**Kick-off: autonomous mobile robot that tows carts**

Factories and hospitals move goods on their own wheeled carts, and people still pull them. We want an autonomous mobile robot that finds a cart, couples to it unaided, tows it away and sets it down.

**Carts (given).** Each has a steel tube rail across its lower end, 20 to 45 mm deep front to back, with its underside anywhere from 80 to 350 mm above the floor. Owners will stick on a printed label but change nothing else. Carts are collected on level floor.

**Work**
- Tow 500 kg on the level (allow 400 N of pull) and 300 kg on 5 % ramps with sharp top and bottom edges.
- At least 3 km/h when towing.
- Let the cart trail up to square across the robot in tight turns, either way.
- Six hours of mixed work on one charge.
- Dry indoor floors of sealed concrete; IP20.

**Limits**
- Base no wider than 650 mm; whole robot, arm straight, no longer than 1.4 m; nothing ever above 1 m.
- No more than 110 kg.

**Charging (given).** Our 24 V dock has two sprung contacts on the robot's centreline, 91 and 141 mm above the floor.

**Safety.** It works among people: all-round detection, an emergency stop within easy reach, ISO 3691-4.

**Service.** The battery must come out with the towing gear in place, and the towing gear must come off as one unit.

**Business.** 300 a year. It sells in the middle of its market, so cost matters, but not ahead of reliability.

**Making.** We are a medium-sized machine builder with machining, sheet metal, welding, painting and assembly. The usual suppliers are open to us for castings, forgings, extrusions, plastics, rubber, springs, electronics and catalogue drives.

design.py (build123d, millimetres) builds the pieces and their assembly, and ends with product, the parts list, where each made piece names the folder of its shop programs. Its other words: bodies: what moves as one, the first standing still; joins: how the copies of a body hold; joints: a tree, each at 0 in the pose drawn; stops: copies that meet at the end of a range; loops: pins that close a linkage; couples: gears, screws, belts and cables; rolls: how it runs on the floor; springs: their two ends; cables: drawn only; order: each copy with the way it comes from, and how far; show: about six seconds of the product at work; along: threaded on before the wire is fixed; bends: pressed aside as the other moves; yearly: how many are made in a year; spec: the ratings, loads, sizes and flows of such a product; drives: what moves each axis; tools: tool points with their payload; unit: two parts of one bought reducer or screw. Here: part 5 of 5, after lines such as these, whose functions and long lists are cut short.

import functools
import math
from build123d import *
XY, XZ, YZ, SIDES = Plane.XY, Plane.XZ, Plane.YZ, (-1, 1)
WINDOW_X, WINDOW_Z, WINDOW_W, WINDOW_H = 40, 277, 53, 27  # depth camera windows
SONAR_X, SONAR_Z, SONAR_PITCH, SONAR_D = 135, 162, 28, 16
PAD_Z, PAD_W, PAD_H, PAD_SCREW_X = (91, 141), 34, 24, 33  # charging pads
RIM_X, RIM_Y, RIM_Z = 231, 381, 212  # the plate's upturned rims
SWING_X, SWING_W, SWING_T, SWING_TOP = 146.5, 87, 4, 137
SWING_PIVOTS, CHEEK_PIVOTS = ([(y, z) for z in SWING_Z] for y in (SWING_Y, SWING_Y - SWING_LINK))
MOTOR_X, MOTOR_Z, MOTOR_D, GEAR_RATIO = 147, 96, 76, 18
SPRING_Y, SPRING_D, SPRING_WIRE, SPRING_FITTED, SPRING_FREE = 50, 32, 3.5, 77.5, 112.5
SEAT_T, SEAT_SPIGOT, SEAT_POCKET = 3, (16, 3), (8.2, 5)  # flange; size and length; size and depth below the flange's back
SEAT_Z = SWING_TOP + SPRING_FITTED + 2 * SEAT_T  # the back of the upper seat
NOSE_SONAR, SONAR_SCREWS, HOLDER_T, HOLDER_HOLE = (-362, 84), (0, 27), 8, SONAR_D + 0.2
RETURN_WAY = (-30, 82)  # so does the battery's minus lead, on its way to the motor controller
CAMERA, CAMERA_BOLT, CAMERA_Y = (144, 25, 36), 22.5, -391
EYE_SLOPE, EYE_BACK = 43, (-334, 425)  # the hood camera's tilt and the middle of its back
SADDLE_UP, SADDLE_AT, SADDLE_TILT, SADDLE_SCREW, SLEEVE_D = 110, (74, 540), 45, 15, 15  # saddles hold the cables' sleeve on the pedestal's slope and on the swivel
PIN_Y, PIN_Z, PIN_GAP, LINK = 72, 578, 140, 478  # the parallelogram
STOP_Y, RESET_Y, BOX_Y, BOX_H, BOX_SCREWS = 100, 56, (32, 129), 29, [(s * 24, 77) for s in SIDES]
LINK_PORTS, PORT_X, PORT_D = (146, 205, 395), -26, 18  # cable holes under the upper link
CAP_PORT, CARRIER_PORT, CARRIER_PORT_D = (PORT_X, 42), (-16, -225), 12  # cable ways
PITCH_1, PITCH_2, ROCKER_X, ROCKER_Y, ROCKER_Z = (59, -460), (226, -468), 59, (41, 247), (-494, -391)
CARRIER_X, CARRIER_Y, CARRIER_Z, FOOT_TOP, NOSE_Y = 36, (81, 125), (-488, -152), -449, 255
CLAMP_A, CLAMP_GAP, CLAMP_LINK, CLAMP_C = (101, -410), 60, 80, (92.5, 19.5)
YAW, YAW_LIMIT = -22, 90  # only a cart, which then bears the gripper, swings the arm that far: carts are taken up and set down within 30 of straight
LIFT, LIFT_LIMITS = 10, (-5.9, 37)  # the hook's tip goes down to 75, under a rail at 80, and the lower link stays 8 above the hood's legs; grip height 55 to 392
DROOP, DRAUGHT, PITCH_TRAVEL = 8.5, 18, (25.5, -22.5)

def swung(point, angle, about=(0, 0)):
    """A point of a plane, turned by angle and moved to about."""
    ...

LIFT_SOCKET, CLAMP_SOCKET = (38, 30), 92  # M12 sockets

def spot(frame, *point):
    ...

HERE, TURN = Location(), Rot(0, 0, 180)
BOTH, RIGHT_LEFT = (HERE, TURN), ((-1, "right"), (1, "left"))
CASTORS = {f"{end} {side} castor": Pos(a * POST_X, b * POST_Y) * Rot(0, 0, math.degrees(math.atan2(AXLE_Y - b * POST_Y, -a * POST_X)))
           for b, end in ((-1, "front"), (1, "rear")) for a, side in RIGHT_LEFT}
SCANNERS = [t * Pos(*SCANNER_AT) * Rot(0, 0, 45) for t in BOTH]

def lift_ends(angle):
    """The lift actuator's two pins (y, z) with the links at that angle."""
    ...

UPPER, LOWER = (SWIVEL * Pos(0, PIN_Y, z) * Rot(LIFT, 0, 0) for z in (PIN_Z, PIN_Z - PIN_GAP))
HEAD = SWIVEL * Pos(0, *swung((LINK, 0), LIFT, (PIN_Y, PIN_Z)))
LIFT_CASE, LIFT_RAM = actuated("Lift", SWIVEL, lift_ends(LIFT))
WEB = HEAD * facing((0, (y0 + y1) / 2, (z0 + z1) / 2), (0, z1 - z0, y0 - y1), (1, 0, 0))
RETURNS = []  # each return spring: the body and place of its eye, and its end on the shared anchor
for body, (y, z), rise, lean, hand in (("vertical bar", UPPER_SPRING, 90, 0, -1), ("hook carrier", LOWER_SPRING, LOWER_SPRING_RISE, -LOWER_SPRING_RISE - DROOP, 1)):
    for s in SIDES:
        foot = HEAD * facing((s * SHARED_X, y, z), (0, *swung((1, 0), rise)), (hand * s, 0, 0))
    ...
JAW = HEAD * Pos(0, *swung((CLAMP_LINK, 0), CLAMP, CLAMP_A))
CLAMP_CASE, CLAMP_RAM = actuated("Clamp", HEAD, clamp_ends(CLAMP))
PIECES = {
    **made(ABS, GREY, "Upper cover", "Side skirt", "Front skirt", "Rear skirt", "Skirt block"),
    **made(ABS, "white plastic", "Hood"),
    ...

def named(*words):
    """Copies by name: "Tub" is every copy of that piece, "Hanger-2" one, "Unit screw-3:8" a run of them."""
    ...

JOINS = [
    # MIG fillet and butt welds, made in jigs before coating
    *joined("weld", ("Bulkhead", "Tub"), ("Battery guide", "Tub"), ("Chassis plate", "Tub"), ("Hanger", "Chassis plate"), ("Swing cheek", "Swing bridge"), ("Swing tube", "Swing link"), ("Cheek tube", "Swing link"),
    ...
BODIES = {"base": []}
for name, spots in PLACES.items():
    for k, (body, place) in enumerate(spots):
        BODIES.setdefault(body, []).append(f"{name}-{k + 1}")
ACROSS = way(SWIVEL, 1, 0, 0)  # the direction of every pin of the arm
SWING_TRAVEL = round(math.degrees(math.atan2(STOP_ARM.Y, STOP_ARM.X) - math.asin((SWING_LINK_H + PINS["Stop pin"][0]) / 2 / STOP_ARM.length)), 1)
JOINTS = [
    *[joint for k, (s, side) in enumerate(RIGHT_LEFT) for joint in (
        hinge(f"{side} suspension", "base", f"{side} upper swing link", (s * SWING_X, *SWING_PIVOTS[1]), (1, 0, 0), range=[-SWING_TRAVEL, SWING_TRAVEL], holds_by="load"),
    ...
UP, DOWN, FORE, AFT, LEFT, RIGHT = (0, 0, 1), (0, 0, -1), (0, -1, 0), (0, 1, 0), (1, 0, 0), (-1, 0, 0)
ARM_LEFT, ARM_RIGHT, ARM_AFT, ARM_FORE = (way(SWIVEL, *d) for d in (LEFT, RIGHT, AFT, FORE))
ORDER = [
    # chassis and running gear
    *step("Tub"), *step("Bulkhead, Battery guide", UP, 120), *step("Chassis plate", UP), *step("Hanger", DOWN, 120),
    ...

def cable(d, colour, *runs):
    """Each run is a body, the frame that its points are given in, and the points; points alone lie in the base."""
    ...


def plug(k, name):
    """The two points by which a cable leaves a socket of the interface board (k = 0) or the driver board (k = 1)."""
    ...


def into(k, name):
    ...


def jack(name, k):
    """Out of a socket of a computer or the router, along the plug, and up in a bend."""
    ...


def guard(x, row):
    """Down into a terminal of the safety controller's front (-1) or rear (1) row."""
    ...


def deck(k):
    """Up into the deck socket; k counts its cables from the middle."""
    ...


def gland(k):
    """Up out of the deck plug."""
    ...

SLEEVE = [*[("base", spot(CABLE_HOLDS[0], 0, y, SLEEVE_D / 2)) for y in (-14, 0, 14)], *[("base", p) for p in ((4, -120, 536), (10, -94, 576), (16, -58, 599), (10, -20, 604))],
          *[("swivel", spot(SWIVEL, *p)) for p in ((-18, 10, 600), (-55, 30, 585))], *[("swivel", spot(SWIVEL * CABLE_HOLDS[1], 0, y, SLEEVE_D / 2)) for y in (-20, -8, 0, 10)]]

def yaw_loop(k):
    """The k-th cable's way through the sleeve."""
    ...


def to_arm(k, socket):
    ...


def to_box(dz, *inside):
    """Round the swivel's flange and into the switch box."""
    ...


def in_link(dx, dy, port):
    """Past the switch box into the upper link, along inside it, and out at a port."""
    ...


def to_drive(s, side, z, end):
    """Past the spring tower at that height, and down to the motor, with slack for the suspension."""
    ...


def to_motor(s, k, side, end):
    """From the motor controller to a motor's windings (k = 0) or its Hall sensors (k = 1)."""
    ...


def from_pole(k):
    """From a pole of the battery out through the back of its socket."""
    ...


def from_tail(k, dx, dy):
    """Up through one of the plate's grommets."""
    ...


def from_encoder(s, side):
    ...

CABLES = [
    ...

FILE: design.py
    cable(8, "red", (1, 144, 218), (0, 144, 232), (-9, 144, 245), (-25, 145, 250), (-41, 145, 245), (-50, 146, 232), (-51, 146, 212), (-51, 146, 190)),
    cable(8, "black", *from_pole(0), (-11, 48, 109), (-21, 67, 129), (RETURN_WAY[0] - 3, RETURN_WAY[1] - 2, 158), (-41, 93, 181), (-48, 115, 190), (-52, 143, 182)),  # battery's minus to the motor controller
    *[cable(d, "black", *to_motor(s, k, side, end)) for s, side in RIGHT_LEFT for k, d, end in ((0, 9, -80), (1, 5, -108))],
    cable(4, "grey", (201, 363, 196), (186, 338, 198), (174, 310, 202), (184, 270, 240), (196, 130, 250), (192, -40, 280), (180, -150, 310), (156, -176, 320), *guard(141, -1)),  # push switch
    cable(4, "red", (52, 357, 132.5), (58, 358, 140), (66, 352, 140), (74, 339, 132.5)),  # breaker to fuse block
    cable(4, "red", (11, 144, 218), (14, 140, 236), (40, 130, 240), (86, 130, 226), (96, 160, 206), (98, 212, 206), (104, 262, 210), (104, 285, 194), (90, 322, 188), *from_tail(1, -6, -6)[::-1],
          (74, 338, 132.5)),  # last contactor to fuse block
    cable(4, "black", (-46, 143, 182), (-40, 116, 189), (-30, 96, 180), (RETURN_WAY[0] + 7, RETURN_WAY[1] + 4, 158), (-17, 96, 122), (-8, 140, 96), (6, 240, 86), (10, 308, 84), (16, 350, 66), (44, 368, 62),
          (68, 354, 70), (74, 338, 76.5)),  # from the motor controller's minus terminal on to the negative bar
    cable(4, "grey", (8, -4, 176), (9, -6, 212), (24, -34, 246), (35, -78, 254), *into(0, "battery")),  # battery's data
    cable(5, "black", (84, 338, 132.5), *from_tail(1, 6, -5), (98, 322, 182), (120, 292, 180), (124, 268, 182)),  # fuse block to converter
    cable(4, "red", (84, 339, 132.5), *from_tail(1, 6, 4), (104, 330, 178), (138, 296, 176), (152, 250, 180), (152, 222, 212), (151, 206, 220), (151, 200, 206)),  # fuse block to brake relay
    cable(4, "black", ("base", HERE, (126, 137, 182), (122, 120, 182), (108, 100, 181)), *to_drive(1, "left", 181, -141)),  # brake relay to each brake
    cable(4, "black", ("base", HERE, (118, 137, 176), (112, 120, 171), (90, 114, 168), (-80, 113, 168), (-102, 98, 176)), *to_drive(-1, "right", 181, -141)),
    cable(5, "grey", *guard(151, 1)[::-1], (168, -8, 296), (182, 60, 232), (176, 102, 202), (148, 114, 192), (140, 137, 190)),  # the brake relay's two channels and its feedback
    cable(6, "black", (20, 232, 182), (-2, 222, 185), (-14, 195, 188), (-14, 130, 190), (-20, 40, 205), (-45, -15, 238), (-52, -42, 252), *into(0, "supply")),  # converter to interface board
    cable(4, "grey", (20, 232, 172), (-4, 222, 174), (-15, 195, 178), (-15, 130, 181), (-28, 40, 200), (-56, -15, 236), (-64, -56, 254), *into(0, "enable")),  # the converter's enable line
    cable(4, "black", (10, 258, 178), (-6, 258, 177), (-22, 256, 176)),  # converter to the motor controller's logic
    cable(5, "black", *plug(0, "computer"), (-48, -140, 270), (-56, -240, 276), *jack("Computer", 5)[::-1]),
    cable(5, "black", *plug(0, "router"), (-25, -138, 254), (60, -240, 264), *jack("Router", 0)[::-1]),
    cable(5, "black", *plug(0, "safety"), (30, -52, 275), (56, -44, 308), *guard(81, 1)),
    cable(5, "blue", *jack("Computer", 4), (-50, -270, 284), (66, -270, 284), *jack("Router", 1)[::-1]),  # network
    cable(5, "blue", *jack("Router", 3), (131, -240, 290), *guard(131, -1)),
    cable(5, "grey", *guard(101, 1)[::-1], (98, -10, 280), (95, 50, 222), (88, 104, 204), (84, 124, 194), (80, 137, 190)),  # contactor coils and mirror contacts
    cable(5, "grey", *guard(91, 1)[::-1], (70, -5, 272), (36, 60, 210), (24, 115, 190), (22, 137, 188)),
    cable(5, "grey", *from_encoder(1, "left"), ("base", HERE, (132, -20, 290), *guard(121, 1))),  # wheel encoders
    cable(5, "grey", *from_encoder(-1, "right"), ("base", HERE, (-90, -10, 276), (70, -18, 314), *guard(111, 1))),
    cable(4, "grey", (63, 88, 178), (66, 88, 208), (110, 20, 284), *guard(131, 1)),  # the charge relay's contact
    cable(4, "grey", *plug(0, "motors"), (-37, -40, 250), (-60, 30, 214), (-86, 110, 186), (-88, 143, 183)),  # commands to the motor controller
    cable(6, "black", ("base", SCANNERS[0], (-47, 25, 255), (-62, 32, 255)), ("base", HERE, (150, -380, 258), (146, -300, 290), (150, -200, 318), *guard(151, -1))),  # scanners: supply and safety signals
    cable(6, "black", ("base", SCANNERS[1], (-47, 25, 255), (-62, 32, 255)), ("base", HERE, (-150, 380, 262), (-100, 290, 285), (60, 60, 305), *guard(141, 1))),
    cable(5, "blue", ("base", SCANNERS[0], (-47, 25, 275), (-62, 32, 275)), ("base", HERE, (140, -380, 280), (40, -320, 296), (-66, -276, 294), *jack("Computer", 3)[::-1])),  # scanners: data
    cable(5, "blue", ("base", SCANNERS[1], (-47, 25, 275), (-62, 32, 275)), ("base", HERE, (-150, 376, 280), (-150, 290, 290), (-182, 0, 290), (-178, -200, 286), (-152, -266, 282), *jack("Computer", 0)[::-1])),
    cable(4, "grey", (-75, 45, 166), (-88, 40, 172), (-92, 10, 212), (-84, -30, 250), (-70, -110, 272), (-100, -190, 276), (-126, -262, 280), *jack("Computer", 1)[::-1]),  # gyro
    cable(4, "black", (-55, CAMERA_Y, WINDOW_Z), (-56, -370, 277), (-100, -330, 240), *jack("Computer", 2)[2::-1]),  # front depth camera
    *[cable(4, "grey", (s * SONAR_X, -396, SONAR_Z), (s * SONAR_X, -388, 172), (s * SONAR_X, -378, 174), (s * 110, -330, 190), (s * 40, -290, 224), (s * 18 + 3, -200, 226), (s * 18 + 3, -135, 246), *into(0, name)) for s, name in zip(SIDES, ("sonar 1", "sonar 4"))],
    *[cable(4, "grey", (s * 92.5, NOSE_SONAR[0], NOSE_SONAR[1] + 6), (s * 91.5, -360, 120), (s * 91, -358, 164), (s * 60, -325, 200), (s * 28, -288, 225), (s * 6 + 3, -200, 226), (s * 6 + 3, -135, 246), *into(0, name)) for s, name in zip(SIDES, ("sonar 2", "sonar 3"))],
    cable(4, "white", (RIM_X, 150, 191), (218, 148, 192), (205, 100, 200), (195, -10, 222), (60, -22, 236), (8, -42, 248), *into(0, "left light")),  # LED strips
    cable(4, "white", (-RIM_X, -150, 191), (-212, -148, 196), (-190, -135, 226), (-100, -128, 240), (-74, -118, 252), *into(0, "right light")),
    cable(4, "white", (-60, -RIM_Y, 191), (-58, -365, 194), (-44, -295, 226), (-38, -200, 224), (-28, -135, 242), *into(0, "front light")),
    cable(4, "white", (60, RIM_Y, 191), (58, 360, 200), (30, 300, 268), (10, 110, 272), (-10, -35, 252), *into(0, "rear light")),
    cable(4, "grey", (-32, 330, 172), (-16, 326, 184), (-10, 300, 268), (-20, 110, 272), (-66, -30, 262), (-68, -70, 256), *into(0, "speaker")),  # loudspeaker
    cable(4, "grey", (-201, -363, 196), (-195, -342, 198), (-172, -310, 215), (-174, -270, 228), (-170, -136, 228), (-100, -120, 246), (-74, -114, 258), (-66, -100, 256), *into(0, "button")),  # power button
    cable(4, "grey", (-229, -363, 196), (-220, -346, 202), (-180, -330, 236), (-60, -310, 304), (80, -190, 320), *guard(91, -1)),  # reset button
    *[cable(5, colour, (0, -379, z), (x / 3, -369, z + 2), (x + 10, -360, (z + 150) / 2), (x + 12, -354, 168), (x, -305, 192), (x - 36, -220, 196), (x - 36, -10, 200), (x - 20, 30, 206), (x - 8, 50, 198), (x - 7, 52, 178))
      for z, x, colour in zip(PAD_Z, (70, 60), ("black", "red"))],  # charging pads
    cable(7, "black", (229, 363, 196), (220, 345, 205), (176, 322, 214), (182, 270, 222), (196, 130, 232), (175, 104, 240), (110, 104, 226), (79, 92, 206), (73, 88, 178)),  # charging socket
    cable(7, "black", (73, 52, 178), (73, 51, 206), (66, 60, 218), (50, 79, 217), (43, 102, 197), (36, 118, 196), (20, 132, 214), (26, 141, 239), (48, 146, 247), (65, 145, 237),
          (71, 144, 218)),  # charge relay to the breaker's lead
    # up to the deck connector: switched power, the converter's supply, network, and the stop circuit
    cable(7, "black", (74, 339, 132.5), *from_tail(1, -4, 4), (82, 326, 196), (96, 288, 198), (94, 254, 212), (70, 226, 216), (10, 223, 222), (-14, 214, 220), (-18, 190, 213), (-18, 150, 200), (-24, 110, 194), (-50, 0, 256), (-58, -100, 284), *deck(1.5)),
    cable(5, "black", (10, 250, 184), (-14, 244, 194), (-70, 200, 198), (-74, 120, 197), (-72, 0, 252), (-66, -104, 278), *deck(0.5)),
    cable(6, "blue", *jack("Router", 2), (90, -250, 284), (-50, -170, 284), *deck(-0.5)),
    cable(5, "yellow", *guard(111, -1)[::-1], (80, -176, 318), (-50, -160, 292), *deck(-1.5)),
    # and on from its plug
    cable(7, "black", *gland(3), (-140, -172, 446), (-160, -226, 428), *into(1, "supply")),
    cable(4, "black", *gland(2), (-146, -166, 450), (-176, -250, 428), (-174, -280, 420), *into(1, "logic")),
    cable(5, "black", *gland(4), (-104, -180, 446), (-40, -232, 448), (120, -232, 446), *jack("Hook computer", 3)[::-1]),
    cable(6, "blue", *gland(0), (-96, -172, 452), (-36, -222, 456), (104, -224, 454), *jack("Hook computer", 2)[::-1]),
    cable(5, "yellow", ("base", HERE, *gland(1), (-96, -152, 456), (-50, -196, 430)), *yaw_loop(0), *to_box(-3, (-16, 70, -27), (-8, STOP_Y - 20, -27))),
    cable(4, "grey", *to_arm(1, "release"), *to_box(3, (-8, RESET_Y - 4, -18))),
    cable(4, "black", (60, *EYE_BACK), (70, -315, 430), (130, -260, 444), *jack("Hook computer", 4)[::-1]),  # hood depth camera
    cable(4, "grey", *plug(1, "computer"), (-56, -268, 420), (70, -232, 436), *jack("Hook computer", 0)[::-1]),  # driver board to hook computer
    cable(4, "black", *plug(1, "brake"), (-78, -236, 418), (-20, -236, 430), (55, -190, 420), (98, -112, 402), (86, -86, 398)),  # yaw brake
    cable(4, "grey", *plug(1, "angle"), (-70, -236, 432), (-42, -170, 490), (-26, -100, 566), (-8, -48, 579), (0, -11, 578)),  # angle sensor
    cable(SLEEVE_D, "black", *[(body, HERE, p) for body, p in SLEEVE]),
    cable(5, "black", *to_arm(2, "lift"), in_link(-3, -2, LINK_PORTS[1]), ("lift actuator", LIFT_CASE, (-48, 28, 54), (-44, 36, 33), (-28, *LIFT_SOCKET))),
    cable(5, "black", *to_arm(3, "clamp"), in_link(3, -2, LINK_PORTS[2]), ("upper link", UPPER, (-30, 420, -58)),
          ("vertical bar", HEAD, (-32, -5, -70), (-30, 22, -58), (*CAP_PORT, -66), (*CAP_PORT, -89), (-28, 34, -240), (-22, 46, -268)),
          ("hook carrier", HEAD, (-16, 62, -238), *[(CARRIER_PORT[0], CARRIER_Y[0] + y, CARRIER_PORT[1]) for y in (-5, 7)], (-25, 100, -238), (-26, 114, -262)),
          ("clamp actuator", CLAMP_CASE, (-26, CLAMP_SOCKET + 6, 6), (-20, CLAMP_SOCKET + 2, 32), (-6, CLAMP_SOCKET, 40), (0, CLAMP_SOCKET, 26))),
    cable(5, "grey", ("base", HERE, *jack("Hook computer", 1), (80, -214, 444), (30, -204, 432)), *yaw_loop(4), in_link(0, 3, LINK_PORTS[2]),
          ("upper link", UPPER, (-36, 416, -48)), ("vertical bar", WEB, (-39, 0, -56), (-39, 0, -44))),  # marker camera
]


def gripping(rail, pitch):
    """The lift and the pitch joints with the carrier upright under a rail at that height, and the horizontal link at that angle."""
    rise = swung((PITCH_2[0] - PITCH_1[0], PITCH_2[1] - PITCH_1[1]), pitch)[1] + PITCH_1[1] - PITCH_2[1]
    angle = math.degrees(math.asin((rail - rise - FOOT_TOP - PIN_Z) / LINK))
    return {"lift": round(math.dist(*lift_ends(angle)) - math.dist(*lift_ends(LIFT)), 1), "first pitch": pitch, "second pitch": -pitch}


def trailing(angle):
    """All castors swung round: 0 for driving forward, 180 for backing up."""
    return {name: round(angle - frame.orientation.Z) for name, frame in CASTORS.items()}


CLAMP_OPEN = JOINTS[-1]["range"][0]
UNDER_RAIL, AT_RAIL, TOWING = gripping(60, -DROOP), gripping(260, -DROOP), gripping(260, 12)
product = {
    "name": "Cart-towing autonomous mobile robot",
    "yearly": 300,
    "pieces": PIECES,
    "bodies": BODIES,
    "joins": JOINS,
    "joints": JOINTS,
    "loops": [*[{"between": [f"{side} lower swing link", f"{side} swing arm"], "at": (s * SWING_X, *CHEEK_PIVOTS[0]), "axis": (1, 0, 0)} for s, side in RIGHT_LEFT],
              {"between": ["lower link", "vertical bar"], "at": spot(HEAD, 0, 0, -PIN_GAP), "axis": ACROSS},
              {"between": ["lift rod", "upper link"], "at": spot(LIFT_RAM, 0, 0, 0), "axis": ACROSS},
              {"between": ["lower clamp link", "clamp jaw"], "at": spot(JAW, 0, 0, -CLAMP_GAP), "axis": ACROSS},
              {"between": ["clamp rod", "upper clamp link"], "at": spot(CLAMP_RAM, 0, 0, 0), "axis": ACROSS}],
    "couples": [{"follows": f"{side} rotor", "drive": f"{side} wheel", "ratio": GEAR_RATIO, "between": [f"Worm-{k + 1}", f"Output shaft-{k + 1}"], "unit": True} for k, (s, side) in enumerate(RIGHT_LEFT)],
    "stops": [*[{"joint": f"{side} suspension", "at": end * SWING_TRAVEL, "between": [f"Swing link-{4 * k + 2 + end}", f"Stop pin-{k + 1}"]} for k, (s, side) in enumerate(RIGHT_LEFT) for end in SIDES],
              {"joint": "yaw", "at": YAW_LIMIT - YAW, "between": ["Swivel channel-1", "Yaw stop-1"]}, {"joint": "yaw", "at": -YAW_LIMIT - YAW, "between": ["Swivel channel-1", "Yaw stop-1"]},
              *[{"joint": "first pitch", "at": end, "between": ["Horizontal link left-1", "Vertical bar-1"]} for end in (-DROOP, PITCH_TRAVEL[0])],
              {"joint": "second pitch", "at": DROOP, "between": ["Heel pad-2", "Horizontal link left-1"]}, {"joint": "second pitch", "at": PITCH_TRAVEL[1], "between": ["Carrier left-1", "Horizontal link left-1"]}],
    "bends": [[buffer, "Swivel channel-1"] for buffer in named("Yaw buffer")],  # they cushion the last 3 degrees before the steel stop
    "springs": [*[{"copy": f"Drive spring-{k + 1}", "from": [f"{side} swing arm", (s * SWING_X, SPRING_Y, SWING_TOP + SEAT_T)], "to": ["base", (s * SWING_X, SPRING_Y, SEAT_Z - SEAT_T)]} for k, (s, side) in enumerate(RIGHT_LEFT)],
                *[{"copy": f"Return spring-{k + 1}", "from": ["horizontal link", foot], "to": [body, tip]} for k, (body, tip, foot) in enumerate(RETURNS)]],
    # A wheel: 1.11 Nm x 18 x 0.8, 512 N from both; 3000 rpm / 18 is 1.1 m/s. The actuators have no brake: their screws lock themselves
    "drives": [*[{"joint": f"{side} wheel", "by": [f"Motor stator-{k + 1}", f"Motor rotor-{k + 1}"], "rated": 16, "peak": 28, "speed": 1000, "brake": True} for k, (s, side) in enumerate(RIGHT_LEFT)],
               {"joint": "lift", "by": ["Lift actuator-1", "Lift actuator rod-1"], "rated": 2500, "peak": 3000, "speed": 7, "brake": True},
               {"joint": "clamp", "by": ["Clamp actuator-1", "Clamp actuator rod-1"], "rated": 1500, "peak": 1800, "speed": 6, "brake": True}],
    "tools": [{"on": "Hook-1", "at": spot(HEAD, 0, NOSE_Y - 12, FOOT_TOP), "payload_kg": 5}],  # it tows 500 kg on the cart's own wheels, and only bears up against the rail
    "rolls": {"along": FORE, "wheels": [[f"{side} wheel", f"Wheel tread-{k + 1}"] for k, (s, side) in enumerate(RIGHT_LEFT)]
              + [[f"{name} wheel", f"Castor tyre-{k + 1}"] for k, name in enumerate(CASTORS)]},
    "cables": CABLES,
    "order": ORDER,
    "show": [{"move": {"yaw": -YAW, "clamp": CLAMP_OPEN, **UNDER_RAIL, **trailing(180)}, "seconds": 1.4}, {"move": {"roll": -250, **UNDER_RAIL}, "seconds": 1},
             {"move": AT_RAIL, "seconds": 1}, {"move": {"clamp": 0, **AT_RAIL}, "seconds": 0.5}, {"move": TOWING, "seconds": 0.4},
             {"move": {"roll": -190, **TOWING, **trailing(0)}, "seconds": 0.5}, {"move": {"roll": 400, "yaw": 60, **TOWING}, "seconds": 1.6}],
    "spec": {"grams": 103000, "volts": 24, "ip": 20, "run_hours": 6,
             "loads": [{"on": "Hook-1", "newtons": 400, "way": ARM_AFT, "at": spot(HEAD, 0, NOSE_Y, FOOT_TOP + 10)}]},  # the pull of a 500 kg cart
}
